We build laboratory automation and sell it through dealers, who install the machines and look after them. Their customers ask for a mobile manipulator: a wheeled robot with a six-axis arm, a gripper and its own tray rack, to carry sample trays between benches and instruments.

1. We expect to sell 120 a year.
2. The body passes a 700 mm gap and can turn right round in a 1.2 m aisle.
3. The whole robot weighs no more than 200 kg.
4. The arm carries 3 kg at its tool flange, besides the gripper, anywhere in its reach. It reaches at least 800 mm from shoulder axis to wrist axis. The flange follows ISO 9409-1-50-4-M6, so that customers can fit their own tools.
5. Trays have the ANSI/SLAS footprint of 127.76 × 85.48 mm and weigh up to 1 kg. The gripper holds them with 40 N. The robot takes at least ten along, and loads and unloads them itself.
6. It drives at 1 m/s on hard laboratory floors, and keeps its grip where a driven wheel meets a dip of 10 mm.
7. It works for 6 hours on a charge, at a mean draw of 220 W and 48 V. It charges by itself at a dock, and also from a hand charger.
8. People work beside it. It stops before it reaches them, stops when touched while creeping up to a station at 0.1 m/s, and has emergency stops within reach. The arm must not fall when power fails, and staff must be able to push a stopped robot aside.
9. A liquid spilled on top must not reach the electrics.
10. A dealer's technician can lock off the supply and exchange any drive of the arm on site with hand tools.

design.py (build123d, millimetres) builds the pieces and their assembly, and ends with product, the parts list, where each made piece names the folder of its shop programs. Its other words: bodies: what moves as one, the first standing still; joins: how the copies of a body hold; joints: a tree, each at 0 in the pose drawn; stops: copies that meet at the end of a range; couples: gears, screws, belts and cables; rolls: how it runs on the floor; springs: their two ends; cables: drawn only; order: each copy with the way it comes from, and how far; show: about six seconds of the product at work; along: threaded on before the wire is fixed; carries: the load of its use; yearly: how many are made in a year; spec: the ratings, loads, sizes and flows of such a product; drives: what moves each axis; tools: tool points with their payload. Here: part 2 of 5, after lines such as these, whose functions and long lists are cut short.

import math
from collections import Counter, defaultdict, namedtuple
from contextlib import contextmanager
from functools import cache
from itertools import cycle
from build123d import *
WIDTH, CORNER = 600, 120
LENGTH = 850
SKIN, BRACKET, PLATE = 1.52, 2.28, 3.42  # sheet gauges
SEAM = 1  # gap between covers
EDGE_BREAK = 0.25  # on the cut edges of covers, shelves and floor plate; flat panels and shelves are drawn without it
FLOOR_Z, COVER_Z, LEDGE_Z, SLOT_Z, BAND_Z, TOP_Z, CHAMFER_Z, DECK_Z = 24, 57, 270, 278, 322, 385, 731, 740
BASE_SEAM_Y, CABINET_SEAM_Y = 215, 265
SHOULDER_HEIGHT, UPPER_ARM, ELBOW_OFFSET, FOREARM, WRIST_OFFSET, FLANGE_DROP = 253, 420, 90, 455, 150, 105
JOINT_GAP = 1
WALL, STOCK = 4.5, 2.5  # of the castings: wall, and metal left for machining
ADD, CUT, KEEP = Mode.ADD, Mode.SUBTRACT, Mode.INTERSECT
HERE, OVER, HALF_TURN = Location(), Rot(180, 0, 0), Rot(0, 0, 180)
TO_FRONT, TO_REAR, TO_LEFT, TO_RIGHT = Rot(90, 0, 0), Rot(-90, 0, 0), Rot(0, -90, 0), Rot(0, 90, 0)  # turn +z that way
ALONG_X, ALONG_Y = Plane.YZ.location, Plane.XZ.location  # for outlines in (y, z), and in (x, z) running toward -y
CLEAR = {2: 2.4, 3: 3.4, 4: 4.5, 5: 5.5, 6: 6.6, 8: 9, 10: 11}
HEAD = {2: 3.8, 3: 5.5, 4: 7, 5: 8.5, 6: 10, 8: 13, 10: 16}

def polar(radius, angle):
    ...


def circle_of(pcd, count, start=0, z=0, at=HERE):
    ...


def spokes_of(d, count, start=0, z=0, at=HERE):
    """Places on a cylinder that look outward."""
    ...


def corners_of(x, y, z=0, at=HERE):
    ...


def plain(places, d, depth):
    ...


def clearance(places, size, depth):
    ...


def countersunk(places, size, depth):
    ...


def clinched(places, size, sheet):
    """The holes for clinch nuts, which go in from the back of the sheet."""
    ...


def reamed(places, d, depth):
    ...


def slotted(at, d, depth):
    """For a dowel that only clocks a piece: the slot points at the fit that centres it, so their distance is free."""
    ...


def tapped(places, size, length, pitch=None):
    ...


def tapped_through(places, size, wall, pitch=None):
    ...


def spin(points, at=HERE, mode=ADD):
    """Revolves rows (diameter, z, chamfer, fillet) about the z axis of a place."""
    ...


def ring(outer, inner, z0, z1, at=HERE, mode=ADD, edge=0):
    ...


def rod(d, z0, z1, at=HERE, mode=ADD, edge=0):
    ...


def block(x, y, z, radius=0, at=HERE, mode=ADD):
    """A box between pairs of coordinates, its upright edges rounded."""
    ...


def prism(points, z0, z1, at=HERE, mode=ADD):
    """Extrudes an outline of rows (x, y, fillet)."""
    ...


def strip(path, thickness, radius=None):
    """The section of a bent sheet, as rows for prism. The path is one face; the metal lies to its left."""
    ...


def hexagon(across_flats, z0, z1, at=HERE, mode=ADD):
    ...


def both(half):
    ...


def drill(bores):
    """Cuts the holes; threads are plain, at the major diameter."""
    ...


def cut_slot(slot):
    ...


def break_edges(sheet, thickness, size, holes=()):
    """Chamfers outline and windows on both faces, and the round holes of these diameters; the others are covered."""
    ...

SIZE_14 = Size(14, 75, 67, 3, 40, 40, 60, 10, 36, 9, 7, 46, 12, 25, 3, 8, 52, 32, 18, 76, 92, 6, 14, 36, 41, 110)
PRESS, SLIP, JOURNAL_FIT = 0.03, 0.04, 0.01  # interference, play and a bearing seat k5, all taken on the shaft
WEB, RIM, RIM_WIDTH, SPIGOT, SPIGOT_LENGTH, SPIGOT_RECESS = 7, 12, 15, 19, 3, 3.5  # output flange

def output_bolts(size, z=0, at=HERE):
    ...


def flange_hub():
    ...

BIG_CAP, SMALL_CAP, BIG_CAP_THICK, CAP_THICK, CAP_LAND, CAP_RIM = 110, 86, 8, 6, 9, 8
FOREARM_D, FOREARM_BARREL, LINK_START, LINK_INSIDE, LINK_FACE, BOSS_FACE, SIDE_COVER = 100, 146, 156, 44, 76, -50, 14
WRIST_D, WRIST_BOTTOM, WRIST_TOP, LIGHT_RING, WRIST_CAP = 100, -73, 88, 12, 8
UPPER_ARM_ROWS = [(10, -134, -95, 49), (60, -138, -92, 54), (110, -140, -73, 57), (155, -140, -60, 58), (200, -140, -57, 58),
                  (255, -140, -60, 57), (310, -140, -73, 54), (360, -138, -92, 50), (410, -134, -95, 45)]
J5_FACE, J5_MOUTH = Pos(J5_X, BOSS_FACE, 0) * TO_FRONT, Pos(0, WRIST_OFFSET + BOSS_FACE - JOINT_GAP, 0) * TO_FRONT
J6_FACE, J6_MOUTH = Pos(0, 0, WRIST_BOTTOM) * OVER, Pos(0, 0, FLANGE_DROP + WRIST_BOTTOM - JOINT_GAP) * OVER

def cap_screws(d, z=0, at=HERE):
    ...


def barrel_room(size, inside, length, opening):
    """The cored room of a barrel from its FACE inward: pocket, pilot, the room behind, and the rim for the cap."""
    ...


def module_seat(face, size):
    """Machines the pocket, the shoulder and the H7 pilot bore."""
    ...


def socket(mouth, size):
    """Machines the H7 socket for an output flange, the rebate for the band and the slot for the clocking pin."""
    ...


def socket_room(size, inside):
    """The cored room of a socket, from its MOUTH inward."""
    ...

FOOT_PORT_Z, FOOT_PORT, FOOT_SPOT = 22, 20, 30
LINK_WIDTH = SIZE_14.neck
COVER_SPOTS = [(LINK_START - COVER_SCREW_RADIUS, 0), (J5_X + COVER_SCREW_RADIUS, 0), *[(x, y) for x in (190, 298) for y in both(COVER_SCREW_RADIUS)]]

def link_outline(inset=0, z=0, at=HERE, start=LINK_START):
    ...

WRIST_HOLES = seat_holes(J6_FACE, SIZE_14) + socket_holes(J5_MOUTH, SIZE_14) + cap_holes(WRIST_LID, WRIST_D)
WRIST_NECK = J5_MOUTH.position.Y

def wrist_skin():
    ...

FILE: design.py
@cache
def wrist_room():
    size, inside = SIZE_14, WRIST_D - 2 * WALL
    with BuildPart() as neck:
        spin([*socket_room(size, size.neck - 2 * WALL), (size.neck - 2 * WALL - 8, WRIST_NECK - 10), (0, WRIST_NECK - 10)], J5_MOUTH * Rot(0, 0, 90))
        rod(inside - 2, -size.height - size.land + 1, 5, J6_FACE, CUT)
    with BuildPart() as room:
        spin(barrel_room(size, (inside, inside), WRIST_TOP - WRIST_BOTTOM, WRIST_D - 2 * CAP_LAND - 2), J6_FACE * Rot(0, 0, 90))
        add(neck.part)
    return room.part


def make_wrist():
    with BuildPart() as wrist:
        add(wrist_skin())
        add(wrist_room(), mode=CUT)
        module_seat(J6_FACE, SIZE_14)
        socket(J5_MOUTH, SIZE_14)
        drill(WRIST_HOLES)
    return wrist.part


# Caps and covers

CAP_SEAT, COVER_WALL = 2.5, 2.5  # under a screw head, and elsewhere
COVER_CROWN, COVER_SLOPE, COVER_RIM = 15, 60, 4
COVER_RING, COVER_RING_X = (20, 17, 0.7), 144  # a round seam on the side cover's slope: outside, inside, depth
WRIST_CROWN, WRIST_RIB = (64, 50, 3), (14, 1.5)  # the raised middle of the wrist cap; width and depth of its ribs over the light ring
LIGHT_RING_D = WRIST_D - 2 * WRIST_RIB[1]


def screw_recesses(places, height):
    for at in places:
        rod(CLEAR[3], -5, CAP_SEAT, at, CUT)
        rod(HEAD[3] + 0.8, CAP_SEAT, height, at, CUT)


def make_cap(d, height=CAP_THICK, edge=2):
    lip = d - 2 * CAP_LAND - 4
    with BuildPart() as cap:
        spin([(0, height), (d, height, 0, edge), (d, 0), (lip, 0), (lip, -2, 0.5), (lip - 4, -2), (lip - 4, height - COVER_WALL), (0, height - COVER_WALL)])
        screw_recesses(cap_screws(d), height)
    return cap.part


def make_wrist_cap():
    """Its four ribs reach down over the light ring, in front of the screws."""
    foot, top, rise = WRIST_CROWN
    with BuildPart() as cap:
        ring(WRIST_D, LIGHT_RING_D + 0.4, 0.3 - LIGHT_RING, 0)
        with BuildSketch():
            with PolarLocations(WRIST_D / 2, 4):
                Rectangle(WRIST_RIB[0], WRIST_RIB[0])
        extrude(amount=-LIGHT_RING, mode=KEEP)
        add(make_cap(WRIST_D, WRIST_CAP, 5))
        spin([(0, WRIST_CAP), (foot, WRIST_CAP), (top, WRIST_CAP + rise, 0, 6), (0, WRIST_CAP + rise)])
        inside = WRIST_CAP - COVER_WALL
        spin([(0, inside), (foot - 2, inside), (top - 2, inside + rise), (0, inside + rise)], mode=CUT)
    return cap.part


def make_side_cover():
    slope, (outer, inner, depth) = math.atan2(SIDE_COVER - COVER_RIM, COVER_SLOPE + COVER_CROWN), COVER_RING
    on_slope = Pos(COVER_RING_X, 0, COVER_RIM + (COVER_RING_X - LINK_START + LINK_WIDTH / 2) * math.tan(slope)) * Rot(0, -math.degrees(slope), 0)
    with BuildPart() as cover:
        loft([link_outline(), link_outline(0, COVER_RIM), link_outline(COVER_CROWN, SIDE_COVER, start=LINK_START + COVER_SLOPE)], ruled=True)
        loft([link_outline(11), link_outline(11, 3), link_outline(COVER_CROWN + 1.5, SIDE_COVER - COVER_WALL, start=LINK_START + COVER_SLOPE + 4)], ruled=True, mode=CUT)
        screw_recesses([Pos(*spot) for spot in COVER_SPOTS], SIDE_COVER)
        ring(outer, inner, -depth, 1, on_slope, CUT)
    return cover.part


LIGHT_RING_PROFILE = [(WRIST_D - 2 * CAP_LAND - 3, 0, 0.3), (LIGHT_RING_D, 0, 0.3), (LIGHT_RING_D, LIGHT_RING, 0.3), (WRIST_D - 2 * CAP_LAND - 3, LIGHT_RING, 0.3)]
LIGHT_RING_HOLES = clearance(cap_screws(WRIST_D, LIGHT_RING), 3, LIGHT_RING + 1)


def make_light_ring():
    with BuildPart() as light:
        spin(LIGHT_RING_PROFILE)
        drill(LIGHT_RING_HOLES)
    return light.part


# ---------------------------------------------------------------- Tool: z = 0 is the face of the flange

# ISO 9409-1-50-4-M6
ISO_PCD, ISO_SPIGOT, ISO_RECESS, ISO_PIN = 50, 63, 31.5, 6
FLANGE_LENGTH = FLANGE_DROP + WRIST_BOTTOM - JOINT_GAP
TOOL_FLANGE_PROFILE = [*flange_hub(), (72, 0, 0.3), (72, 4), (ISO_SPIGOT - 0.02, 14), (ISO_SPIGOT - 0.02, FLANGE_LENGTH, 1),
                       (ISO_RECESS, FLANGE_LENGTH, 1), (ISO_RECESS, WEB)]
TOOL_SOCKET_AT, TOOL_SOCKET = spokes_of(ISO_SPIGOT, 1, 90, 20)[0], 8  # M8, for tools that are fed through the arm
TOOL_FLANGE_HOLES = (clearance(output_bolts(SIZE_14, WEB), 3, WEB + 0.5) + tapped(circle_of(ISO_PCD, 4, 45, FLANGE_LENGTH), 6, 11)
                     + reamed([Pos(ISO_PCD / 2, 0, FLANGE_LENGTH)], ISO_PIN, 7)
                     + tapped_through([TOOL_SOCKET_AT], TOOL_SOCKET, (ISO_SPIGOT - ISO_RECESS) / 2 + 0.5, 1))
ADAPTER, EAR, BODY_X, BODY_Y, EAR_Y, GUIDE_X, GUIDE_TOP, BODY_END = 10, 8, 36, 29, 42, 70, -73, -100
GRIP_MOTOR, GRIP_MOTOR_Z, GRIP_FLOOR_Z, GRIP_SHAFT, GRIP_PILOT = 36, -77, -83, 6, 12
MODULE, TEETH, BACKLASH, PINION_Z, PINION_WIDTH = 1, 18, 0.1, -99, 10
# Ball guides MGN9H: each carriage bears 18 Nm, and the grip puts 9 Nm on it
GUIDE_RAIL, RAIL_PITCH, RAIL_HEAD, CARRIAGE, CARRIAGE_HOLES, CARRIAGE_X = (60, 9, 6.5), 20, (6, 3.5), (39.9, 20, 10), (16, 15), 40
JAW_X, JAW_Y, JAW_BOSS, JAW_BOLTS, JAW_STROKE, KEEPER, FINGER_Z = 47, 14, (20, 8), 11, 10, 3.04, -103.5
RACK_X, RACK_Y, JAW_PLATE, JAW_HALF, JAW_ROOM, JAW_COUNTERBORE = (-22, 58), 8, 27, 11.5, 0.5, 3.2
JAW_Z = (BODY_END + JAW_ROOM, GRIP_FLOOR_Z - CARRIAGE[2])
FINGER_HEIGHT, FINGER_BLADE, PAD, PAD_Y = 14, 14, (70, 12, 3), 130  # the tray's middle lies at that of the pads
FINGER_REACH = PAD_Y + PAD[0] / 2 + 8
FINGER_SOCKET, FINGER_PLAY, MOTOR_ROOM = 3, 0.08, (62, 46, -64)
CAMERA, CAMERA_X, CAMERA_Z, CAMERA_PLATE, CAMERA_PLATE_Z = 29, 53, -51, 3.04, (-78, -28)

ADAPTER_SCREWS = circle_of(ISO_PCD, 4, 45, ADAPTER, OVER)
ADAPTER_COUNTERBORE, ADAPTER_SPIGOT = 6.5, 5
EAR_SCREWS = corners_of(52, 70, ADAPTER + EAR, OVER)
ADAPTER_HOLES = clearance(ADAPTER_SCREWS, 6, ADAPTER + 0.5) + tapped_through([at * Pos(0, 0, -EAR) for at in EAR_SCREWS], 4, ADAPTER)
ADAPTER_PIN_SLOT = slotted(Pos(ISO_PCD / 2, 0), ISO_PIN, 7)
HOSE_END, HOSE_END_SCREWS = (34, 40, 32), [Pos(-BODY_X, y, -ADAPTER / 2) * TO_LEFT for y in both(8)]
ADAPTER_SIDE_HOLES = tapped(HOSE_END_SCREWS, 3, 7)
GRIP_MOTOR_SCREWS = circle_of(26, 2, 0, -GRIP_FLOOR_Z, OVER)
GUIDE_AT = Pos(CARRIAGE_X, JAW_Y, GRIP_FLOOR_Z) * OVER  # the right one; the left is the same after a half turn
GUIDE_SCREWS = [Pos(k * RAIL_PITCH, 0) for k in (-1, 0, 1)]
CARRIAGE_SCREWS = corners_of(*CARRIAGE_HOLES, GRIP_FLOOR_Z - JAW_Z[0], GUIDE_AT)
KEEPER_SCREWS = [Pos(side * x, -side * JAW_Y) * OVER for side in (-1, 1) for x in (39, 63)]
KEEPER_HOLES = countersunk(KEEPER_SCREWS, 3, KEEPER + 0.5)
CAMERA_PLATE_SCREWS = [Pos(x, -BODY_Y, -72) * TO_FRONT for x in both(22)]
CAMERA_SCREWS = [Pos(x + dx, -BODY_Y, CAMERA_Z) * TO_REAR for x in both(CAMERA_X) for dx in both(8)]
GRIP_LEAD = Pos(-BODY_X, 0, -22) * TO_LEFT
GRIPPER_HOLES = (clearance(EAR_SCREWS, 4, EAR + 0.5) + clearance(GRIP_MOTOR_SCREWS, 3, 7) + tapped([Pos(0, 0, BODY_END) * at for at in KEEPER_SCREWS], 3, 7)
                 + plain([OVER * Pos(0, 0, -GRIP_FLOOR_Z)], GRIP_PILOT + 0.1, 7)
                 + tapped([turn * GUIDE_AT * at for turn in (HERE, HALF_TURN) for at in GUIDE_SCREWS], 3, 6))
GRIPPER_SIDE_HOLES = tapped(CAMERA_PLATE_SCREWS, 4, 7) + plain([GRIP_LEAD], 6, BODY_X - MOTOR_ROOM[0] / 2 + 1)
JAW_HOLES = (tapped(circle_of(JAW_BOLTS, 2, 0, at=Pos(JAW_X, JAW_Y, FINGER_Z - FINGER_SOCKET) * OVER), 4, 8)
             + clearance(CARRIAGE_SCREWS, 3, JAW_Z[1] - JAW_Z[0] + 0.5))
FINGER_SCREWS = corners_of(JAW_BOLTS, 2 * JAW_Y, FINGER_HEIGHT, OVER)
FINGER_HOLES, FINGER_COUNTERBORE = clearance(FINGER_SCREWS, 4, FINGER_HEIGHT + 0.5), 4.5
PITCH_RADIUS = MODULE * TEETH / 2
PINION_PROFILE = [(GRIP_SHAFT, 0, 0.3), (2 * PITCH_RADIUS + 2 * MODULE, 0, 0.3), (2 * PITCH_RADIUS + 2 * MODULE, PINION_WIDTH, 0.3), (GRIP_SHAFT, PINION_WIDTH, 0.3)]
PINION_KEY = (2, 4)  # DIN 6885: width, and depth from the axis
RACK_GAPS = [(k + 0.5) * math.pi * MODULE for k in range(-6, 6)]


def make_tool_flange():
    with BuildPart() as flange:
        spin(TOOL_FLANGE_PROFILE)
        drill(TOOL_FLANGE_HOLES)
    return flange.part


def make_tool_socket():
    with BuildPart() as socket_body:
        hexagon(11, 0, 3)
        spin([(0, -9), (TOOL_SOCKET, -9, 0.5), (TOOL_SOCKET, 7, 0.5), (5.5, 7), (5.5, 4), (0, 4)])
    return socket_body.part


def make_tool_adapter():
    with BuildPart() as adapter:
        block(both(BODY_X), both(EAR_Y), (-ADAPTER, 0), 6)
        rod(ISO_RECESS - SLIP, 0, ADAPTER_SPIGOT)
        drill(ADAPTER_HOLES + ADAPTER_SIDE_HOLES)
        cut_slot(ADAPTER_PIN_SLOT)
        for at in ADAPTER_SCREWS:
            rod(HEAD[6] + 1, -ADAPTER_COUNTERBORE, 0, at, CUT)
    return adapter.part


def make_gripper_body():
    with BuildPart() as body:
        block(both(BODY_X), both(EAR_Y), (-ADAPTER - EAR, -ADAPTER))
        side = [(BODY_X, -ADAPTER), (BODY_X, GUIDE_TOP, 8), (GUIDE_X, GUIDE_TOP), (GUIDE_X, BODY_END)]
        prism(side + [(-x, *rest) for x, *rest in side[::-1]], *both(BODY_Y), ALONG_Y)
        block(both(MOTOR_ROOM[0] / 2), both(MOTOR_ROOM[1] / 2), (MOTOR_ROOM[2], 0), 10, mode=CUT)
        rod(GRIP_MOTOR + 2, GRIP_MOTOR_Z, 0, mode=CUT)
        tail, half = JAW_STROKE - RACK_X[0] + 2, JAW_HALF + JAW_ROOM
        room = [(GUIDE_X + 1, JAW_Y - half), (GUIDE_X + 1, JAW_Y + half), (-tail, JAW_Y + half, 5), (-tail, half - JAW_Y, 2)]
        prism(room + [(-x, -y, *rest) for x, y, *rest in room], BODY_END, GRIP_FLOOR_Z, mode=CUT)
        drill(GRIPPER_HOLES + GRIPPER_SIDE_HOLES)
    return body.part


def make_jaw_keeper():
    """Covers guides and racks; its long holes stop the jaws."""
    with BuildPart() as keeper:
        with BuildSketch():
            RectangleRounded(2 * GUIDE_X, 2 * BODY_Y, 2)
            with Locations((JAW_X, JAW_Y), (-JAW_X, -JAW_Y)):
                SlotOverall(JAW_BOSS[0] + 2 * JAW_STROKE, JAW_BOSS[1] + 0.6, mode=CUT)
        extrude(amount=KEEPER)
        drill(KEEPER_HOLES)
    return keeper.part


def make_jaw():
    """Rack and finger boss in one; it hangs on its carriage and touches no wall."""
    lean, (tail, end), near, far = math.tan(math.radians(20)), RACK_X, JAW_Y - JAW_HALF, JAW_Y + JAW_HALF
    with BuildPart() as jaw:
        prism([(tail, RACK_Y), (JAW_PLATE, RACK_Y, 3.5), (JAW_PLATE, near), (end, near), (end, far), (tail, far, 4)], *JAW_Z)
        with BuildSketch(Plane.XY.offset(JAW_Z[0])):
            with Locations((JAW_X, JAW_Y)):
                SlotOverall(*JAW_BOSS)
        extrude(amount=FINGER_Z - FINGER_SOCKET - JAW_Z[0])
        half = (math.pi * MODULE / 2 + BACKLASH) / 2
        flank = [(half + 1.5 * MODULE * lean, PITCH_RADIUS - 1.5 * MODULE), (half - 1.25 * MODULE * lean, PITCH_RADIUS + 1.25 * MODULE)]
        with BuildSketch(Plane.XY.offset(JAW_Z[0])):
            with Locations([(x, 0) for x in RACK_GAPS]):
                Polygon(*flank, *[(-x, y) for x, y in flank[::-1]], align=None)
        extrude(amount=JAW_Z[1] - JAW_Z[0], mode=CUT)
        drill(JAW_HOLES)
        for at in CARRIAGE_SCREWS:
            rod(HEAD[3] + 0.5, -JAW_COUNTERBORE, 0, at, CUT)
    return jaw.part


def rail_section(play=0):
    _, width, height = GUIDE_RAIL
    half = width / 2 + play
    side = [(half, 0), (half, height - 2.8), (half - 0.8, height - 2), (half, height - 1.2), (half, height + play)]
    return side + [(-y, z) for y, z in side[::-1]]


def make_guide_rail():
    with BuildPart() as rail:
        prism(rail_section(), *both(GUIDE_RAIL[0] / 2), ALONG_X)
        for at in GUIDE_SCREWS:
            rod(CLEAR[3], 0, GUIDE_RAIL[2], at, CUT)
            rod(RAIL_HEAD[0], GUIDE_RAIL[2] - RAIL_HEAD[1], GUIDE_RAIL[2], at, CUT)
    return rail.part


CARRIAGE_THREADS = tapped(corners_of(*CARRIAGE_HOLES, CARRIAGE[2]), 3, 3.5)


def make_carriage():
    length, width, height = CARRIAGE
    with BuildPart() as carriage:
        block(both(length / 2), both(width / 2), (2, height), 1)
        prism(rail_section(0.03), *both(length), ALONG_X, CUT)
        drill(CARRIAGE_THREADS)
    return carriage.part


def make_pinion():
    base, root, tip = PITCH_RADIUS * math.cos(math.radians(20)), PITCH_RADIUS - 1.25 * MODULE, PITCH_RADIUS + MODULE
    involute = lambda r: math.degrees(math.sqrt(r * r / base ** 2 - 1) - math.acos(base / r))
    half = lambda r: math.degrees((math.pi * MODULE / 2 - BACKLASH) / 2 / PITCH_RADIUS) + involute(PITCH_RADIUS) - involute(max(r, base))
    radii = [base + (tip + 0.1 - base) * k / 4 for k in range(5)]
    with BuildSketch() as tooth:
        with BuildLine():
            for side in (1, -1):
                Spline([polar(r, side * half(r)) for r in radii])
                Line(polar(root - 0.5, side * half(base)), polar(base, side * half(base)))
            for r in (root - 0.5, radii[-1]):
                Line(polar(r, half(r)), polar(r, -half(r)))
        make_face()
    with BuildPart() as pinion:
        with BuildSketch():
            Circle(root)
            with PolarLocations(0, TEETH):
                add(tooth.sketch)
        extrude(amount=PINION_WIDTH)
        spin(PINION_PROFILE, mode=KEEP)
        block((0, PINION_KEY[1]), both(PINION_KEY[0] / 2), (0, PINION_WIDTH), mode=CUT)
    return pinion.part


def make_finger():
    """The jaw's boss sits in one of its two sockets, and takes the moment of the grip."""
    half, root = FINGER_BLADE / 2, 14.5
    side = [(root, -22, 2), (root, 22, 2), (half, 22, 5), (half, FINGER_REACH - 7), (half - 2, FINGER_REACH, 1)]
    with BuildPart() as finger:
        prism(side + [(-x, *rest) for x, *rest in side[::-1]], -FINGER_HEIGHT, 0)
        with BuildSketch():
            with GridLocations(0, 2 * JAW_Y, 1, 2):
                SlotOverall(*[side + FINGER_PLAY for side in JAW_BOSS])
        extrude(amount=-FINGER_SOCKET, mode=CUT)
        drill(FINGER_HOLES)
        for at in FINGER_SCREWS:
            rod(HEAD[4] + 0.7, -FINGER_COUNTERBORE, 0, at, CUT)
    return finger.part


def make_finger_pad():
    with BuildPart() as pad:
        block(both(PAD[1] / 2), both(PAD[0] / 2), (0, PAD[2]), 2)
    return pad.part


def make_camera_plate():
    with BuildPart() as plate:
        block(both(CAMERA_X + CAMERA / 2), CAMERA_PLATE_Z, (BODY_Y, BODY_Y + CAMERA_PLATE), 3, ALONG_Y)
        drill(clearance(CAMERA_SCREWS, 3, 4) + clearance([at * OVER for at in CAMERA_PLATE_SCREWS], 4, 4))
    return plate.part


GRIP_MOTOR_HOLES = tapped(circle_of(26, 2, 0, at=OVER), 3, 6)


def make_grip_motor():
    with BuildPart() as motor:
        spin([(GRIP_SHAFT + 0.1, -2), (GRIP_PILOT, -2), (GRIP_PILOT, 0), (GRIP_MOTOR, 0, 0.5), (GRIP_MOTOR, 26), (GRIP_MOTOR - 4, 26),
              (GRIP_MOTOR - 4, 66, 1), (0, 66), (0, 12), (GRIP_SHAFT + 0.1, 12)])
        drill(GRIP_MOTOR_HOLES)
    return motor.part


def make_grip_shaft():
    end = PINION_Z - GRIP_MOTOR_Z
    with BuildPart() as shaft:
        rod(GRIP_SHAFT - 0.03, end, 11.95, edge=0.3)
        block((0, 3.8), both(0.98), (end + 1, end + PINION_WIDTH - 1))
    return shaft.part


CAMERA_HOLES = tapped([Pos(x, CAMERA / 2, CAMERA_Z) * TO_REAR for x in both(8)], 3, 6)


LENS_MOUNT, LENS_PITCH, LENS_THREAD, LENS_BARREL, LENS_LENGTH, CAMERA_FACE = 25.4, 0.794, 4, 28, 26, -68  # C-mount
FOCUS_RING, FOCUS_Z = (LENS_BARREL + 0.6, LENS_BARREL - 2, 8, 0.3), -10


def make_camera():
    with BuildPart() as camera:
        block(both(CAMERA / 2), both(CAMERA / 2), (CAMERA_FACE, -26), 2)
        rod(12, -26, -12, edge=1)
        rod(LENS_MOUNT, CAMERA_FACE, CAMERA_FACE + LENS_THREAD + 1, mode=CUT)
        drill(CAMERA_HOLES)
    return camera.part


def make_camera_lens():
    """It sits straight on the camera, and is sharp from 100 mm on."""
    with BuildPart() as lens:
        spin([(0, LENS_THREAD), (LENS_MOUNT, LENS_THREAD), (LENS_MOUNT, 0), (LENS_BARREL, 0), (LENS_BARREL, -LENS_LENGTH, 1), (22, -LENS_LENGTH),
              (20, 3 - LENS_LENGTH), (0, 3 - LENS_LENGTH)])
        ring(*FOCUS_RING[:2], FOCUS_Z, FOCUS_Z + FOCUS_RING[2], mode=CUT)
    return lens.part


# ---------------------------------------------------------------- Hose clamps and pendant

HOSE, STRAP, STRAP_WIDTH, HOLDER_HEIGHT = 21, 0.8, 12, 24
UPPER_STRAP_X, BARREL_STRAP_X, LINK_STRAP_X = 200, 24, 270
_, STRAP_BACK, STRAP_FRONT, STRAP_HALF = next(row for row in UPPER_ARM_ROWS if row[0] == UPPER_STRAP_X)


def worm_housing(at):
    block(both(STRAP_WIDTH / 2), both(8), (0.3, 8), 2, at)


def make_upper_strap():
    with BuildPart() as strap:
        with BuildSketch(Plane.YZ):
            Ellipse((STRAP_FRONT - STRAP_BACK) / 2 + STRAP + 0.1, STRAP_HALF + STRAP + 0.1)
            Ellipse((STRAP_FRONT - STRAP_BACK) / 2 + 0.1, STRAP_HALF + 0.1, mode=CUT)
        extrude(amount=STRAP_WIDTH / 2, both=True)
        worm_housing(Pos(0, 0, STRAP_HALF))
    return strap.part


def make_barrel_strap():
    with BuildPart() as strap:
        ring(FOREARM_D + 2 * STRAP, FOREARM_D, -STRAP_WIDTH / 2, STRAP_WIDTH / 2, TO_RIGHT)
        worm_housing(Pos(0, 0, -FOREARM_D / 2) * OVER)
    return strap.part


def make_link_strap():
    def outline(grow):
        half, top = LINK_WIDTH / 2 + grow, LINK_FACE + SIDE_COVER + grow
        side = [(LINK_INSIDE - grow, half, 6 + grow), (LINK_FACE + 4 + grow / 2, half), (top, half - COVER_CROWN - grow / 2)]
        return side + [(y, -z, *radius) for y, z, *radius in side[::-1]]
    with BuildPart() as strap:
        prism(outline(STRAP), -STRAP_WIDTH / 2, STRAP_WIDTH / 2, ALONG_X)
        prism(outline(0), -STRAP_WIDTH, STRAP_WIDTH, ALONG_X, CUT)
        worm_housing(Pos(0, 62, -LINK_WIDTH / 2) * OVER)
    return strap.part


def make_hose_holder():
    with BuildPart() as holder:
        block(both(8), both(8), (0, HOLDER_HEIGHT), 2)
        rod(HOSE + 11, -8, 8, Pos(0, 0, HOLDER_HEIGHT) * TO_RIGHT, edge=1)
        rod(HOSE + 2, -9, 9, Pos(0, 0, HOLDER_HEIGHT) * TO_RIGHT, CUT)
    return holder.part


def make_hose_end():
    """Grips the hose on the tool, and lets the leads out."""
    with BuildPart() as box:
        block((-BODY_X - HOSE_END[0], -BODY_X), both(HOSE_END[1] / 2), (-ADAPTER, HOSE_END[2] - ADAPTER), 4)
        drill(clearance([at * Pos(0, 0, HOSE_END[0]) for at in HOSE_END_SCREWS], 3, HOSE_END[0]))
    return box.part


GLAND_AT, GLAND, GLAND_PITCH = Pos(-138, 304), 25, 1.5


def make_hose_gland():
    with BuildPart() as gland:
        hexagon(36, 0, 9)
        spin([(0, -14), (GLAND, -14, 1), (GLAND, 0), (30, 0), (30, 12), (35, 12, 1), (35, 28, 3), (0, 28)])
        rod(HOSE + 1, -14, 28, mode=CUT)
    return gland.part


def make_foot_connector():
    with BuildPart() as connector:
        spin([(0, -12), (FOOT_PORT, -12, 1), (FOOT_PORT, 0), (28, 0), (28, 5, 1), (20, 5), (20, 9, 1), (12, 9), (12, 7), (0, 7)])
    return connector.part


CRADLE_AT, CRADLE_WIDTH, CRADLE_RISE, CRADLE_TILT, CRADLE_REST = Pos(188, 165, DECK_Z), 104, 32, 20, 70
CRADLE_SCREWS = [Pos(x, -22, BRACKET) for x in both(34)]
PENDANT_AT, PENDANT = CRADLE_AT * Pos(0, 0, CRADLE_RISE) * Rot(CRADLE_TILT, 0, 0) * Pos(6, 24, 0), (156, 88, 26)
MAGNET, PENDANT_MAGNETS = (20, 0, 3), corners_of(56, 24, at=Pos(-6, 8))


def make_pendant_cradle():
    y, z = polar(CRADLE_REST, CRADLE_TILT)
    with BuildPart() as cradle:
        prism(strip([(y, CRADLE_RISE + z), (0, CRADLE_RISE), (0, BRACKET), (-36, BRACKET)], BRACKET), -CRADLE_WIDTH / 2, CRADLE_WIDTH / 2, ALONG_X)
        drill(clearance(CRADLE_SCREWS, 5, 3))
    return cradle.part


def make_pendant():
    with BuildPart() as pendant:
        block(both(PENDANT[0] / 2), both(PENDANT[1] / 2), (0, PENDANT[2]), 14)
        fillet(pendant.edges().filter_by(Plane.XY), 5)
        block((-64, -18), (-32, 30), (PENDANT[2] - 1, PENDANT[2]), 3, mode=CUT)
        for at in PENDANT_MAGNETS:
            rod(MAGNET[0] + 0.1, 0, MAGNET[2], at, CUT)
    return pendant.part


def make_pendant_screen():
    with BuildPart() as screen:
        block((-64, -18), (-32, 30), (PENDANT[2] - 1, PENDANT[2]), 3)
    return screen.part


def make_knob(d, height):
    with BuildPart() as knob:
        spin([(0, 0), (0.6 * d, 0), (0.6 * d, 0.4 * height), (d, 0.4 * height), (d, height, 0, 0.25 * height), (0, height)])
    return knob.part


# ---------------------------------------------------------------- Chassis and running gear
# The base is the same after a half turn: each piece is drawn for the near end or the right side.
# Only the rockers are mirror images: both pivots lie toward the far end, so that driving and braking load both wheels alike.

WALL_X, WALL_Y, POCKET_X, POCKET_Y, BAY_Y = 205, 350, 122, 262, 240
FLOOR_TOP, TOP_UNDERSIDE = FLOOR_Z + PLATE, TOP_Z - PLATE
FLOOR_X, FLOOR_Y, FLOOR_CORNER = 285, 419, 105
CASTER_Z, END_DECK, CASTER_TRACK, CASTER_WELL = 115, 6.35, 436, 124
END_DECK_TOP = CASTER_Z + END_DECK
CASTER_AT = [Pos(x, -305, CASTER_Z) for x in both(CASTER_TRACK / 2)]
CASTER_SCREWS, CASTER_PLATE, CASTER_WHEEL, CASTER_TRAIL = corners_of(60, 50, 0, OVER), 4, 75, 22
WHEEL, TREAD, TRACK = 150, 40, 480
AXLE_Z = WHEEL / 2
ROCKER_X, ROCKER_THICK, ROCKER_THIN, PIVOT_Y, PIVOT_Z, STOP_Y = 208, 25.4, 10, 165, 58, 105
ROCKER_SWING, PIVOT, BUSH, STOP_HEAD, STOP_DEPTH = 4.5, 16, 20, HEAD[10], 7.5  # the wheel rises and drops 13 mm
# 350 N on each wheel, and 165 N at full drop. The casters carry the other 1000 N, and so hold 200 Nm sideways.
SPRING_D, SPRING_WIRE, SPRING_FREE, SPRING_COILS = 30, 3.2, 117, 10
SPRING_X, SPRING_Y, PAD_Z, SEAT_Z, SEAT, SPRING_CUP_FLANGE, SPRING_CUP_HEIGHT = 223, -100, 62, 150, 6.35, 3, 11
SPRING_Z = (PAD_Z + SPRING_CUP_FLANGE, SEAT_Z - SPRING_CUP_FLANGE)
GEARBOX, GEARBOX_PILOT, GEARBOX_PCD, AXLE = 60, 40, 52, 14
BATTERY, BATTERY_Z, BATTERY_PLATE = (396, 300, 100), 162, 2
PLUG_Y, PLUG_Z, PLUG_THREAD, PLUG_PITCH, PLUG_SOCKET, PLUG_AXIS, PLUG_OUTLET, PLUG_WAY_Y = 105, 240, 28, 1.5, 12, 33, 36, 205
INSIDE_X = WIDTH / 2 - SKIN
SENSOR, SENSOR_Z, SENSOR_LEAD_Y = (14, 32), (85, 112), 46
SMALL_GROMMET, LARGE_GROMMET = (14, 10, END_DECK), (24, 18, PLATE)  # hole, bore, sheet
SENSOR_AT = [*[Pos(x, -LENGTH / 2) for x in both(93)],
             *[Pos(side * (WIDTH / 2 - CORNER), CORNER - LENGTH / 2) * Rot(0, 0, side * 48) * Pos(0, -CORNER) for side in (-1, 1)]]
SENSOR_SCREWS = [Pos(0, y, CASTER_Z) for y in (14, 28)]
LIDAR_AT, LIDAR, LIDAR_Z = Pos(WIDTH / 2 - CORNER, CORNER - LENGTH / 2) * Rot(0, 0, 45) * Pos(0, -60), 90, 238
LIDAR_SCREWS = [Pos(x, 0, LIDAR_Z) * OVER for x in both(30)]
LIDAR_BRACKET_SCREWS = [Pos(x, -POCKET_Y, 350) * TO_FRONT for x in (146, 184)]
PANEL_SCREWS = [Pos(x, -398, END_DECK_TOP) for x in both(45)]
DECK_UNIT_AT = Pos(0, -297, END_DECK_TOP)
DECK_UNIT_SCREWS = circle_of(152, 2)
ROCKER_AT = Pos(ROCKER_X, 0, AXLE_Z) * ALONG_X  # x along the robot, y up, z outward


def on_wall(y, z):
    return Pos(WALL_X, y, z) * TO_RIGHT


BATTERY_SCREWS = [on_wall(y, BATTERY_Z + BATTERY[2] / 2) for y in both(BATTERY[1] / 2 + 18)]
BATTERY_SOCKETS = [on_wall(side * PLUG_Y, PLUG_Z) * Pos(0, 0, BATTERY_PLATE) * Rot(0, 0, 90 - 90 * side) for side in (-1, 1)]  # output, and charging
PLUG_WAYS = [on_wall(y, PLUG_Z) for y in both(PLUG_WAY_Y)]


def outline(inset, z0, z1, mode=ADD):
    block(both(WIDTH / 2 - inset), both(LENGTH / 2 - inset), (z0, z1), CORNER - inset, mode=mode)


def floor_outline(grow, z0, z1, mode=ADD):
    block(both(FLOOR_X + grow), both(FLOOR_Y + grow), (z0, z1), FLOOR_CORNER + grow, mode=mode)


def keep_near(y):
    block(both(WIDTH), (-LENGTH, y), (0, DECK_Z), mode=KEEP)


def make_floor_plate(edge=EDGE_BREAK):
    with BuildPart() as floor:
        floor_outline(0, FLOOR_Z, FLOOR_TOP)
        for turn in (HERE, HALF_TURN):
            block((TRACK / 2 - 26, WIDTH), both(WHEEL / 2), (FLOOR_Z, FLOOR_TOP), 5, turn, CUT)
            block((WALL_X + 1, SPRING_X + SPRING_D / 2), both(25 - SPRING_Y), (FLOOR_Z, FLOOR_TOP), 5, turn, CUT)
            for at in CASTER_AT:
                rod(CASTER_WELL, -CASTER_Z, 0, turn * at, CUT)
        break_edges(floor, PLATE, edge, [CASTER_WELL])
    return floor.part


WALL_NUTS = [HALF_TURN * at for at in LIDAR_BRACKET_SCREWS]
WALL_HOLES = clinched(BATTERY_SCREWS, 6, PLATE) + clinched(WALL_NUTS, 5, PLATE)
LIDAR_LEAD, LIDAR_LEAD_WAY = LIDAR_AT * Pos(0, 25, LIDAR_Z), Pos(165, -POCKET_Y, 200) * TO_FRONT

def make_chassis_wall():
    """Side, end and scanner pocket in one; two of them close the waist, so it has the holes for either rocker."""
    path = [(WALL_X, -POCKET_Y), (WALL_X, WALL_Y), (-POCKET_X, WALL_Y), (-POCKET_X, POCKET_Y), (PLATE - WALL_X, POCKET_Y)]
    side = Pos(WALL_X - PLATE - 1, 0, 0) * ALONG_X
    with BuildPart() as wall:
        prism(strip(path, PLATE), FLOOR_TOP, TOP_UNDERSIDE)
        for y in both(1):
            block(both(WIDTH), (y * BAY_Y, y * LENGTH), (0, END_DECK_TOP), mode=CUT)
        block(both(BATTERY[1] / 2 + 4), (BATTERY_Z - BRACKET, BATTERY_Z + BATTERY[2] + 4), (0, 6), 2, side, CUT)
        block(both(GEARBOX / 2 + 7), (0, AXLE_Z + GEARBOX / 2 + 19), (0, 6), 8, side, CUT)
        block((-100, 140), (180, LEDGE_Z - 6), (-WALL_Y - 1, 5 - WALL_Y), 12, ALONG_Y, CUT)  # panel and sensor leads
        drill(WALL_HOLES + clearance([on_wall(y, PIVOT_Z) for y in both(PIVOT_Y) + both(STOP_Y)], 10, PLATE)
              + plain([HALF_TURN * LIDAR_LEAD_WAY, *PLUG_WAYS], LARGE_GROMMET[0], PLATE))
    return wall.part


END_DECK_HOLES = (tapped_through([at * screw for at in CASTER_AT for screw in CASTER_SCREWS], 6, END_DECK)
                  + tapped_through(PANEL_SCREWS + [DECK_UNIT_AT * at for at in DECK_UNIT_SCREWS], 5, END_DECK)
                  + clearance([at * screw * Pos(0, 0, END_DECK) for at in SENSOR_AT for screw in SENSOR_SCREWS], 3, END_DECK + 1))
SENSOR_LEADS = [at * Pos(0, SENSOR_LEAD_Y, END_DECK_TOP) for at in SENSOR_AT]


def make_end_deck():
    with BuildPart() as deck:
        outline(4, CASTER_Z, END_DECK_TOP)
        keep_near(-BAY_Y)
        drill(END_DECK_HOLES + plain(SENSOR_LEADS, SMALL_GROMMET[0], END_DECK + 1))
    return deck.part


OUTRIGGER_HALF, OUTRIGGER_LEG = (LEDGE_Z - FLOOR_TOP) / 2, 50
OUTRIGGER_MIDDLE = FLOOR_TOP + OUTRIGGER_HALF
COVER_SCREW_Y, COVER_SCREW_Z = (BASE_SEAM_Y - 12, BASE_SEAM_Y + 12), both(OUTRIGGER_HALF - 49)
LEDGE_SCREW = (250, BASE_SEAM_Y - 10)
COVER_NUTS = [Pos(INSIDE_X, y, z) * TO_RIGHT for y in COVER_SCREW_Y for z in COVER_SCREW_Z]
LEDGE_NUTS = [Pos(*LEDGE_SCREW, OUTRIGGER_HALF), Pos(*LEDGE_SCREW, -OUTRIGGER_HALF) * OVER]
OUTRIGGER_HOLES = clinched(COVER_NUTS + LEDGE_NUTS, 4, BRACKET)


def make_outrigger():
    """Carries covers and ledge; z = 0 is its middle, so that it serves either way up."""
    tip = BAY_Y - OUTRIGGER_LEG
    with BuildPart() as outrigger:
        prism(strip([(tip, -OUTRIGGER_HALF), (BAY_Y, -OUTRIGGER_HALF), (BAY_Y, OUTRIGGER_HALF), (tip, OUTRIGGER_HALF)], BRACKET), WALL_X, FLOOR_X, ALONG_X)
        prism(strip([(INSIDE_X, tip), (INSIDE_X, BAY_Y), (FLOOR_X, BAY_Y)], BRACKET), *both(OUTRIGGER_HALF - 32))
        drill(OUTRIGGER_HOLES)
    return outrigger.part


def make_battery_tray():
    half, under = BATTERY[1] / 2 + 2 + 2 * BRACKET, BATTERY_Z - BRACKET
    with BuildPart() as tray:
        prism(strip([(-half, under + 28), (-half, under), (half, under), (half, under + 28)], BRACKET), PLATE - WALL_X, WALL_X - PLATE, ALONG_X)
    return tray.part


def make_spring_seat():
    """y = 0 is the spring's axis."""
    x = SPRING_X + SPRING_D / 2 + 2
    with BuildPart() as seat:
        prism([(WALL_X, -22), (x, -16, 6), (x, 16, 6), (WALL_X, 22)], SEAT_Z, SEAT_Z + SEAT)
        drill(clearance([Pos(SPRING_X, 0, SEAT_Z + SEAT)], 6, SEAT))
    return seat.part


SPRING_SPIGOT = SPRING_D - 2 * SPRING_WIRE - 0.6
SPRING_CUP_PROFILE = [(0, 0), (SPRING_D, 0, 0.3), (SPRING_D, SPRING_CUP_FLANGE, 0.3), (SPRING_SPIGOT, SPRING_CUP_FLANGE),
                      (SPRING_SPIGOT, SPRING_CUP_HEIGHT, 2), (0, SPRING_CUP_HEIGHT)]
SPRING_CUP_HOLES = tapped_through([OVER], 6, SPRING_CUP_HEIGHT)


def make_spring_cup():
    with BuildPart() as cup:
        spin(SPRING_CUP_PROFILE)
        drill(SPRING_CUP_HOLES)
    return cup.part


GEARBOX_SCREWS = circle_of(GEARBOX_PCD, 4, 45, ROCKER_THIN)
ROCKER_COUNTERBORE, ROCKER_HUB, ROCKER_EYE, PIVOT_DROP = 5, 34, 18, AXLE_Z - PIVOT_Z
ROCKER_BELLY, (STOP_ARM, STOP_TRAVEL) = -PIVOT_DROP - ROCKER_EYE, polar(PIVOT_Y - STOP_Y, ROCKER_SWING)
ROCKER_HOLES = clearance(GEARBOX_SCREWS, 5, ROCKER_THIN + 0.5)


def cup_screw(hand):
    """hand: 1 on the right rocker, -1 on the left one."""
    return Pos(hand * SPRING_Y, ROCKER_BELLY, SPRING_X - ROCKER_X) * TO_FRONT


def cup_hole(hand):
    return countersunk([cup_screw(hand)], 6, PAD_Z - AXLE_Z - ROCKER_BELLY + 1)


def make_rocker():
    pad, tail, nose = PAD_Z - AXLE_Z, SPRING_Y - SPRING_D / 2 - 1, PIVOT_Y + ROCKER_EYE
    with BuildPart() as rocker:
        prism([(tail, pad, 4), (tail, ROCKER_BELLY, 4), (nose, ROCKER_BELLY, 16), (nose, ROCKER_EYE - PIVOT_DROP, 16), (30, ROCKER_HUB, 20),
               (-30, ROCKER_HUB, 20), (SPRING_Y + 20, pad, 10)], 0, ROCKER_THICK)
        rod(WHEEL + 8, ROCKER_THIN, ROCKER_THICK, mode=CUT)
        rod(GEARBOX_PILOT, 0, ROCKER_THIN, mode=CUT)
        rod(BUSH, 0, ROCKER_THICK, Pos(PIVOT_Y, -PIVOT_DROP), CUT)
        with BuildSketch():
            with Locations((PIVOT_Y - STOP_ARM, -PIVOT_DROP)):
                SlotCenterToCenter(2 * STOP_TRAVEL - 0.5, STOP_HEAD + 0.5, 90)
        extrude(amount=STOP_DEPTH, mode=CUT)
        drill(ROCKER_HOLES + cup_hole(1))
        for at in GEARBOX_SCREWS:
            rod(HEAD[5] + 0.7, -ROCKER_COUNTERBORE, 0, at, CUT)
    return rocker.part


def make_left_rocker():
    with BuildPart() as rocker:
        add(make_rocker())
        mirror(about=Plane.YZ, mode=Mode.REPLACE)
    return rocker.part


PIVOT_LENGTH = ROCKER_X - WALL_X + ROCKER_THICK + 0.2
PIVOT_PROFILE = [(10.2, 0, 0.3), (38, 0, 0.3), (38, ROCKER_X - WALL_X - 0.1, 0.3), (PIVOT - 0.05, ROCKER_X - WALL_X - 0.1),
                 (PIVOT - 0.05, PIVOT_LENGTH, 0.5), (10.2, PIVOT_LENGTH, 0.3)]


def make_pivot_sleeve():
    with BuildPart() as sleeve:
        spin(PIVOT_PROFILE)
    return sleeve.part


def make_wheel_spring():
    with BuildPart() as spring:
        ring(SPRING_D, SPRING_D - 2 * SPRING_WIRE, 0, SPRING_Z[1] - SPRING_Z[0])
    return spring.part


GEARMOTOR_HOLES = tapped(circle_of(GEARBOX_PCD, 4, 45), 5, 10)
HUB_Z = (TRACK / 2 - TREAD / 2 - ROCKER_X + 1, 35)
AXLE_HOLE = tapped([Pos(0, 0, HUB_Z[1] - 0.5)], 5, 14)


def make_gearmotor():
    """z = 0 is the flange; planetary gear, servo motor, brake and encoder lie behind it."""
    with BuildPart() as motor:
        spin([(0, -20), (20.1, -20), (20.1, 3), (GEARBOX_PILOT - SLIP, 3, 0.5), (GEARBOX_PILOT - SLIP, 0), (GEARBOX, 0, 0.5), (GEARBOX, -60), (0, -60)])
        block(both(GEARBOX / 2), both(GEARBOX / 2), (-160, -60), 7)
        rod(GEARBOX - 8, -186, -160, edge=2)
        drill(GEARMOTOR_HOLES)
    return motor.part


def make_gearmotor_shaft():
    with BuildPart() as shaft:
        spin([(0, -19.95), (20, -19.95), (20, HUB_Z[0]), (AXLE - 0.02, HUB_Z[0]), (AXLE - 0.02, HUB_Z[1] - 0.5, 0.5), (0, HUB_Z[1] - 0.5)])
        block((5, AXLE / 2 + 2), both(2.48), (HUB_Z[0] + 2, HUB_Z[1] - 3))  # key, DIN 6885
        drill(AXLE_HOLE)
    return shaft.part


def make_wheel_hub():
    z0, rim = HUB_Z[0] - 1, WHEEL - 24
    with BuildPart() as hub:
        spin([(AXLE, HUB_Z[0]), (40, HUB_Z[0]), (46, z0 + 10), (rim - 12, z0 + 10), (rim - 10, z0), (rim, z0), (rim, z0 + TREAD), (rim - 10, z0 + TREAD),
              (rim - 12, z0 + 18), (46, z0 + 18), (40, HUB_Z[1]), (AXLE, HUB_Z[1])])
        block((0, AXLE / 2 + 2.3), both(2.5), (0, TREAD), mode=CUT)
    return hub.part


def make_wheel_tyre():
    with BuildPart() as tyre:
        z0 = HUB_Z[0] - 1
        spin([(WHEEL - 24, z0), (WHEEL, z0, 0, 4), (WHEEL, z0 + TREAD, 0, 4), (WHEEL - 24, z0 + TREAD)])
    return tyre.part


CASTER_AXLE = Pos(0, CASTER_TRAIL, CASTER_WHEEL / 2 - CASTER_Z) * TO_RIGHT


def make_caster_plate():
    with BuildPart() as plate:
        block(both(38), both(33), (-CASTER_PLATE, 0), 6)
        spin([(0, 0), (52, 0), (52, -12), (20, -12), (20, -20), (30, -20), (30, -23), (0, -23)])
        drill(clearance([at * Pos(0, 0, CASTER_PLATE) for at in CASTER_SCREWS], 6, CASTER_PLATE))
    return plate.part


def make_caster_fork():
    axle_z = CASTER_AXLE.position.Z
    with BuildPart() as fork:
        rod(54, -19.95, -12.05, edge=1)
        for x in ((-20, -16), (16, 20)):
            prism([(-17, -19), (17, -19), (CASTER_TRAIL + 12, axle_z - 10, 8), (CASTER_TRAIL - 12, axle_z - 10, 8)], *x, ALONG_X)
        rod(10, -22, 22, CASTER_AXLE)
        rod(20.1, -24, 0, mode=CUT)
    return fork.part


def make_caster_wheel():
    with BuildPart() as wheel:
        spin([(10.1, -15.9), (22, -15.9), (24, -13), (CASTER_WHEEL, -13, 0, 6), (CASTER_WHEEL, 13, 0, 6), (24, 13), (22, 15.9), (10.1, 15.9)])
    return wheel.part


def make_grommet(hole, bore, sheet):
    with BuildPart() as grommet:
        spin([(bore, 1.5), (hole + 4, 1.5, 0.7), (hole + 4, 0), (hole, 0), (hole, -sheet), (hole + 2, -sheet), (hole, -sheet - 1.5), (bore, -sheet - 1.5)])
    return grommet.part


def make_battery():
    """Both sockets lie on its front plate, beside the handle."""
    with BuildPart() as battery:
        block((WALL_X - BATTERY[0], WALL_X), both(BATTERY[1] / 2), (BATTERY_Z, BATTERY_Z + BATTERY[2]), 4)
        block(both(BATTERY[1] / 2 + 28), (BATTERY_Z + 4, BATTERY_Z + BATTERY[2]), (WALL_X, WALL_X + BATTERY_PLATE), 4, ALONG_X)
        prism(strip([(WALL_X + 1, -60), (WALL_X + 30, -60), (WALL_X + 30, 60), (WALL_X + 1, 60)], 6), BATTERY_Z + 45, BATTERY_Z + 57)
        for at in BATTERY_SOCKETS:
            rod(PLUG_THREAD, 0, PLUG_SOCKET, at)
        drill(clearance([at * Pos(0, 0, BATTERY_PLATE) for at in BATTERY_SCREWS], 6, BATTERY_PLATE))
    return battery.part


def make_battery_plug():
    """An elbow with a coupling nut; the leads leave along y."""
    with BuildPart() as plug:
        spin([(PLUG_THREAD, 2), (34, 2, 1), (34, 20, 1), (26, 20), (26, PLUG_AXIS + 14, 0, 6), (0, PLUG_AXIS + 14), (0, PLUG_SOCKET), (PLUG_THREAD, PLUG_SOCKET)])
        rod(21, 0, PLUG_OUTLET, Pos(0, 0, PLUG_AXIS) * TO_REAR, edge=1)
    return plug.part


# ---------------------------------------------------------------- Covers of the base

PANEL, PANEL_Y = (365, 110), 2 - LENGTH / 2
CHARGE_WINDOW, CHARGER_FOOT = (150, 135, 175), 6
INLET_AT = Pos(0, -LENGTH / 2, 237.5) * ALONG_Y  # for a hand charger
BAND_SCREW_Y, BAND_SCREW_Z = (COVER_SCREW_Y[1], 275), 352
BUMPER_Z, SKIRT_Z, SKIRT = (35, COVER_Z - 0.5), (20, 36), 9
BUMPER_DEPTH, APRON_Y, APRON_Z = 20, (160, 175), 37  # the bumper stands 14 mm proud at the ends; the side panels come down between its halves
BUMPER_LEAD, BUMPER_OUTLET = Pos(SENSOR_AT[1].position.X, -FLOOR_Y, 45) * TO_FRONT, (8, 6)


def u_skin(seam_y, z0, z1):
    """A sheet rolled round both near corners."""
    x, y = WIDTH / 2, -seam_y - SEAM / 2
    prism(strip([(-x, y), (-x, -LENGTH / 2), (x, -LENGTH / 2), (x, y)], SKIN, CORNER - SKIN), z0, z1)


def side_screws(ys, zs, sides=(TO_LEFT, TO_RIGHT)):
    return [Pos(WIDTH / 2 * (1 if turn is TO_RIGHT else -1), y, z) * turn for turn in sides for y in ys for z in zs]


def window(x, z, radius, at=Pos(0, -LENGTH / 2)):
    block(x, z, (-SKIN - 14, 1), radius, at * ALONG_Y, CUT)


END_COVER_SCREWS = side_screws([-COVER_SCREW_Y[1]], [OUTRIGGER_MIDDLE + z for z in COVER_SCREW_Z])
SIDE_COVER_SCREWS = side_screws(both(COVER_SCREW_Y[0]), [OUTRIGGER_MIDDLE + z for z in COVER_SCREW_Z], [TO_RIGHT])
END_BAND_SCREWS = side_screws([-y for y in BAND_SCREW_Y], [BAND_SCREW_Z])
SIDE_BAND_SCREWS = side_screws(both(COVER_SCREW_Y[0]), [BAND_SCREW_Z], [TO_RIGHT])


def end_cover():
    u_skin(BASE_SEAM_Y, COVER_Z, LEDGE_Z)
    for at in SENSOR_AT:
        window(both(SENSOR[0] / 2 + 0.5), SENSOR_Z, 0, at)
    prism([(0, 0), *[polar(CORNER + 15, side - 90) for side in both(22)]], LIDAR_Z + 10, SLOT_Z, LIDAR_AT * Pos(0, 60), CUT)
    drill(clearance(END_COVER_SCREWS, 4, 2))


def make_panel_cover(edge=EDGE_BREAK):
    with BuildPart() as cover:
        end_cover()
        window(both(PANEL[0] / 2), (SLOT_Z - PANEL[1], BAND_Z), 12)
        break_edges(cover, SKIN, edge)
    return cover.part


def make_charging_cover(edge=EDGE_BREAK):
    with BuildPart() as cover:
        end_cover()
        window(both(CHARGE_WINDOW[0] / 2), CHARGE_WINDOW[1:], 5)
        drill(plain([INLET_AT], STOP_HOLE + 0.3, 2))
        break_edges(cover, SKIN, edge)
    return cover.part


def side_sheet(seam_y, z0, z1):
    block(both(seam_y - SEAM / 2), (z0, z1), (INSIDE_X, WIDTH / 2), 1, ALONG_X)


def apron(grow, x0, x1, mode=ADD):
    side = [(APRON_Y[0] + grow, APRON_Z - grow), (APRON_Y[1] + grow, COVER_Z)]
    prism(side + [(-y, z) for y, z in side[::-1]], x0, x1, ALONG_X, mode)


def make_side_panel():
    with BuildPart() as panel:
        side_sheet(BASE_SEAM_Y, COVER_Z, LEDGE_Z)
        apron(0, INSIDE_X, WIDTH / 2)
        for y in both(145):
            block((y - 28, y + 28), (229, 247), (INSIDE_X, WIDTH / 2), 3, ALONG_X, CUT)  # finger holds, 120 mm from the wheel
        for y in both(188):
            block((y - 9, y + 9), (70, 86), (INSIDE_X, WIDTH / 2), 1, ALONG_X, CUT)  # latch windows
        drill(clearance(SIDE_COVER_SCREWS, 4, 2))
    return panel.part


def make_end_band(edge=EDGE_BREAK):
    with BuildPart() as band:
        u_skin(BASE_SEAM_Y, BAND_Z, TOP_Z - SEAM)
        drill(clearance(END_BAND_SCREWS, 4, 2))
        break_edges(band, SKIN, edge)
    return band.part


def make_side_band():
    with BuildPart() as band:
        side_sheet(BASE_SEAM_Y, BAND_Z, TOP_Z - SEAM)
        for y in both(180):
            block((y - 10, y + 10), (BAND_Z - 4, BAND_Z + 4), (INSIDE_X, WIDTH / 2), 1, ALONG_X)  # tabs to lift it off by
        drill(clearance(SIDE_BAND_SCREWS, 4, 2))
    return band.part


LEDGE_CHAMFER, CUTTER_RADIUS = 6, 3.5
LEDGE_SEAM = (1.6, 1)  # the covers' seams run on across the ledge as grooves
LEDGE_SCREWS = [Pos(-LEDGE_SCREW[0], y, SLOT_Z) for y in both(LEDGE_SCREW[1])]
LEDGE_HOLES = countersunk(LEDGE_SCREWS, 4, SLOT_Z - LEDGE_Z + 0.2)


def make_ledge(panel):
    """The floor of the scanner slot, from one scanner to the other; its rim closes the covers from above."""
    x, y = WALL_X + 0.5, -WALL_Y - 0.5
    with BuildPart() as ledge:
        outline(0, LEDGE_Z, SLOT_Z)
        chamfer(ledge.edges().group_by(Axis.Z)[-1], LEDGE_CHAMFER)
        block((-x, WIDTH), (y, LENGTH), (LEDGE_Z, SLOT_Z), CUTTER_RADIUS, mode=CUT)
        for turn, across in ((HERE, (-LIDAR / 2 - 2, 2 * LIDAR)), (HALF_TURN, (-2 * LIDAR, LIDAR / 2 + 2))):
            block(across, both(LIDAR), (LEDGE_Z, SLOT_Z), at=turn * LIDAR_AT, mode=CUT)
        if panel:
            block((-PANEL[0] / 2 - 8, WIDTH), (-LENGTH, PANEL_Y + BRACKET), (LEDGE_Z, SLOT_Z), CUTTER_RADIUS, mode=CUT)
        for y in both(BASE_SEAM_Y):
            block((-WIDTH / 2, -WALL_X), both(LEDGE_SEAM[0] / 2), (-LEDGE_SEAM[1], 0), at=Pos(0, y, SLOT_Z), mode=CUT)
        drill(LEDGE_HOLES)
    return ledge.part


def make_bumper():
    """A hollow switching edge, drawn solid, with its back on the rail; its skirt laps under the floor plate, except at casters and wheels."""
    with BuildPart() as bumper:
        floor_outline(BUMPER_DEPTH, *BUMPER_Z)
        fillet(bumper.edges().filter_by(Plane.XY), 7)
        apron(2, *both(WIDTH), CUT)
        floor_outline(SKIRT, *SKIRT_Z)
        floor_outline(0, FLOOR_Z, COVER_Z, CUT)
        floor_outline(-12, 0, FLOOR_Z, CUT)
        block(both(FLOOR_X), both(WHEEL / 2), (0, FLOOR_Z), mode=CUT)
        for at in CASTER_AT:
            rod(CASTER_WELL, -CASTER_Z, FLOOR_Z - CASTER_Z, at, CUT)
        keep_near(-0.2)
        rod(BUMPER_OUTLET[0], -BUMPER_OUTLET[1], 1, BUMPER_LEAD)
    return bumper.part


def make_bumper_rail():
    path = [(-FLOOR_X, -BAY_Y), (-FLOOR_X, -FLOOR_Y), (FLOOR_X, -FLOOR_Y), (FLOOR_X, -BAY_Y)]
    with BuildPart() as rail:
        prism(strip(path, BRACKET, FLOOR_CORNER - BRACKET), FLOOR_TOP, BUMPER_Z[1])
        drill(plain([BUMPER_LEAD], BUMPER_OUTLET[0] + 1, BRACKET))
    return rail.part


def make_lidar_bracket():
    x0, x1, root = POCKET_X + 6, WALL_X - 2, -POCKET_Y - 4 * PLATE
    with BuildPart() as bracket:
        prism(strip([(-390, LIDAR_Z - PLATE), (-POCKET_Y, LIDAR_Z - PLATE), (-POCKET_Y, 365)], PLATE), x0, 265, ALONG_X)
        prism([(x0, -POCKET_Y), (x0, -330, 10), (185, -387, 10), (225, -387, 10), (262, -350, 10), (262, -315, 10), (x1, root), (x1, -POCKET_Y)], 0, TOP_Z, mode=KEEP)
        drill(clearance([at * Pos(0, 0, PLATE) for at in LIDAR_BRACKET_SCREWS] + [LIDAR_AT * at * Pos(0, 0, PLATE) for at in LIDAR_SCREWS], 5, PLATE))
        rod(20, -PLATE, 0, LIDAR_LEAD, CUT)
    return bracket.part


LIDAR_HOLES = tapped(LIDAR_SCREWS, 5, 9)


def make_lidar():
    with BuildPart() as lidar:
        block(both(LIDAR / 2), both(LIDAR / 2), (LIDAR_Z, SLOT_Z + 2), 14)
        spin([(0, SLOT_Z), (68, SLOT_Z), (80, BAND_Z - 10), (82, BAND_Z - 10), (82, BAND_Z - 4, 2), (0, BAND_Z - 4)])
        block(both(20), (LIDAR_Z + 16, LIDAR_Z + 32), (LIDAR / 2 - 1, LIDAR / 2), 2, ALONG_Y, CUT)
        drill(LIDAR_HOLES)
    return lidar.part


SENSOR_HOLES = tapped(SENSOR_SCREWS, 3, 7)


def make_edge_sensor():
    with BuildPart() as sensor:
        block(both(SENSOR[0] / 2), (3, 3 + SENSOR[1]), (SENSOR_Z[0], CASTER_Z), 1)
        drill(SENSOR_HOLES)
    return sensor.part


def make_charging_block():
    half, z0, z1 = CHARGE_WINDOW[0] / 2 - 1, *CHARGE_WINDOW[1:]
    with BuildPart() as charger:
        block(both(half), (3 - LENGTH / 2, -408), (END_DECK_TOP, z1 - 1))
        block(both(half), (-409, -388), (END_DECK_TOP, END_DECK_TOP + CHARGER_FOOT))
        for x in both(38):
            block((x - 25, x + 25), (z0 + 7, z1 - 7), (LENGTH / 2 - 4, LENGTH / 2 - 1), 3, ALONG_Y)  # contacts
        drill(clearance([at * Pos(0, 0, CHARGER_FOOT) for at in PANEL_SCREWS], 5, CHARGER_FOOT))
    return charger.part


@cache
def make_tile(width, height, thickness, radius):
    """Plates and pads that lie on a face."""
    with BuildPart() as tile:
        block(both(width / 2), both(height / 2), (0, thickness), radius)
    return tile.part




def on_panel(x, z):
    return Pos(x, PANEL_Y, z) * ALONG_Y


STOP_AT, PORT_AT, BUTTON_AT = on_panel(-117, 245), on_panel(-115, 195), [on_panel(35 + 28 * k, 256) for k in range(4)]
DISPLAY_AT, DISPLAY, DEPTH_CAMERA_AT, DEPTH_CAMERA = on_panel(-33, 247), (72, 30), on_panel(0, 195), (136, 26)
STOP_HOLE, BUTTON_HOLE = 22, 16  # IEC 60947-5-1
WELL, WELL_WALL, WELL_SPIGOT = 47, 2, 1.5  # z = 0 is the back of the sheet
WELL_DEPTH = 11  # the stop button's rim stands 14 out of the panel, 9 when latched, and stays behind the bumper
ISOLATOR_KNOB = 19
WELL_PROFILE = [(STOP_HOLE + 0.3, -WELL_DEPTH - WELL_WALL), (WELL + WELL_WALL, -WELL_DEPTH - WELL_WALL, 0.5), (WELL + WELL_WALL, 0), (WELL - 0.3, 0),
                (WELL - 0.3, WELL_SPIGOT, 0.2), (WELL - WELL_WALL, WELL_SPIGOT, 0.2), (WELL - WELL_WALL, -WELL_DEPTH), (STOP_HOLE + 0.3, -WELL_DEPTH)]
FASCIA, FASCIA_Z, FASCIA_THICK = 300, (214, 277), 0.76


def make_control_panel(edge=EDGE_BREAK):
    """Screwed down at its tongue; its top edge bears on the ledge, which takes a blow on the stop button."""
    half, low, tongue = PANEL[0] / 2 + 4, SLOT_Z - PANEL[1] - 8, 70
    side = [(tongue, END_DECK_TOP), (tongue, low, 4), (half, low, 4), (half, SLOT_Z - 12), (half - 12, SLOT_Z)]
    with BuildPart() as panel:
        prism(strip([(PANEL_Y, SLOT_Z), (PANEL_Y, END_DECK_TOP), (-386, END_DECK_TOP)], BRACKET), -half, half, ALONG_X)
        prism(side + [(-x, *rest) for x, *rest in side[::-1]], 0, LENGTH, ALONG_Y, KEEP)
        break_edges(panel, BRACKET, edge)
        for at, size in ((DISPLAY_AT, DISPLAY), (DEPTH_CAMERA_AT, DEPTH_CAMERA)):
            block(both(size[0] / 2), both(size[1] / 2), (-3, 0), 1, at, CUT)
        drill(plain([STOP_AT], WELL, 3) + plain([PORT_AT], STOP_HOLE + 0.3, 3) + plain(BUTTON_AT, BUTTON_HOLE + 0.2, 3)
              + clearance([at * Pos(0, 0, BRACKET) for at in PANEL_SCREWS], 5, 3))
    return panel.part


def make_fascia():
    with BuildPart() as fascia:
        block(both(FASCIA / 2), FASCIA_Z, (0, FASCIA_THICK), 6, on_panel(0, 0))
        block(both(DISPLAY[0] / 2 + 2.5), both(DISPLAY[1] / 2 + 2.5), (0, FASCIA_THICK), 2.5, DISPLAY_AT, CUT)
        for at, d in [(STOP_AT, WELL + 6), *[(at, BUTTON_HOLE + 3) for at in BUTTON_AT]]:
            rod(d, 0, FASCIA_THICK, at, CUT)
    return fascia.part


def make_switch_well():
    with BuildPart() as well:
        spin(WELL_PROFILE)
    return well.part


def make_stop_button():
    with BuildPart() as button:
        spin([(0, -14), (STOP_HOLE, -14, 0.5), (STOP_HOLE, 0), (30, 0), (30, 9), (22, 9), (22, 15), (40, 15), (40, 27.5, 0, 2), (0, 28.5)])
    return button.part


def make_contact_block(side, depth):
    """Screws onto its button or knob from behind."""
    with BuildPart() as contacts:
        rod(30, -14, 0)
        block(both(side / 2), both(side / 2), (-depth, -14), 2)
        rod(STOP_HOLE, -13, 0, mode=CUT)
    return contacts.part
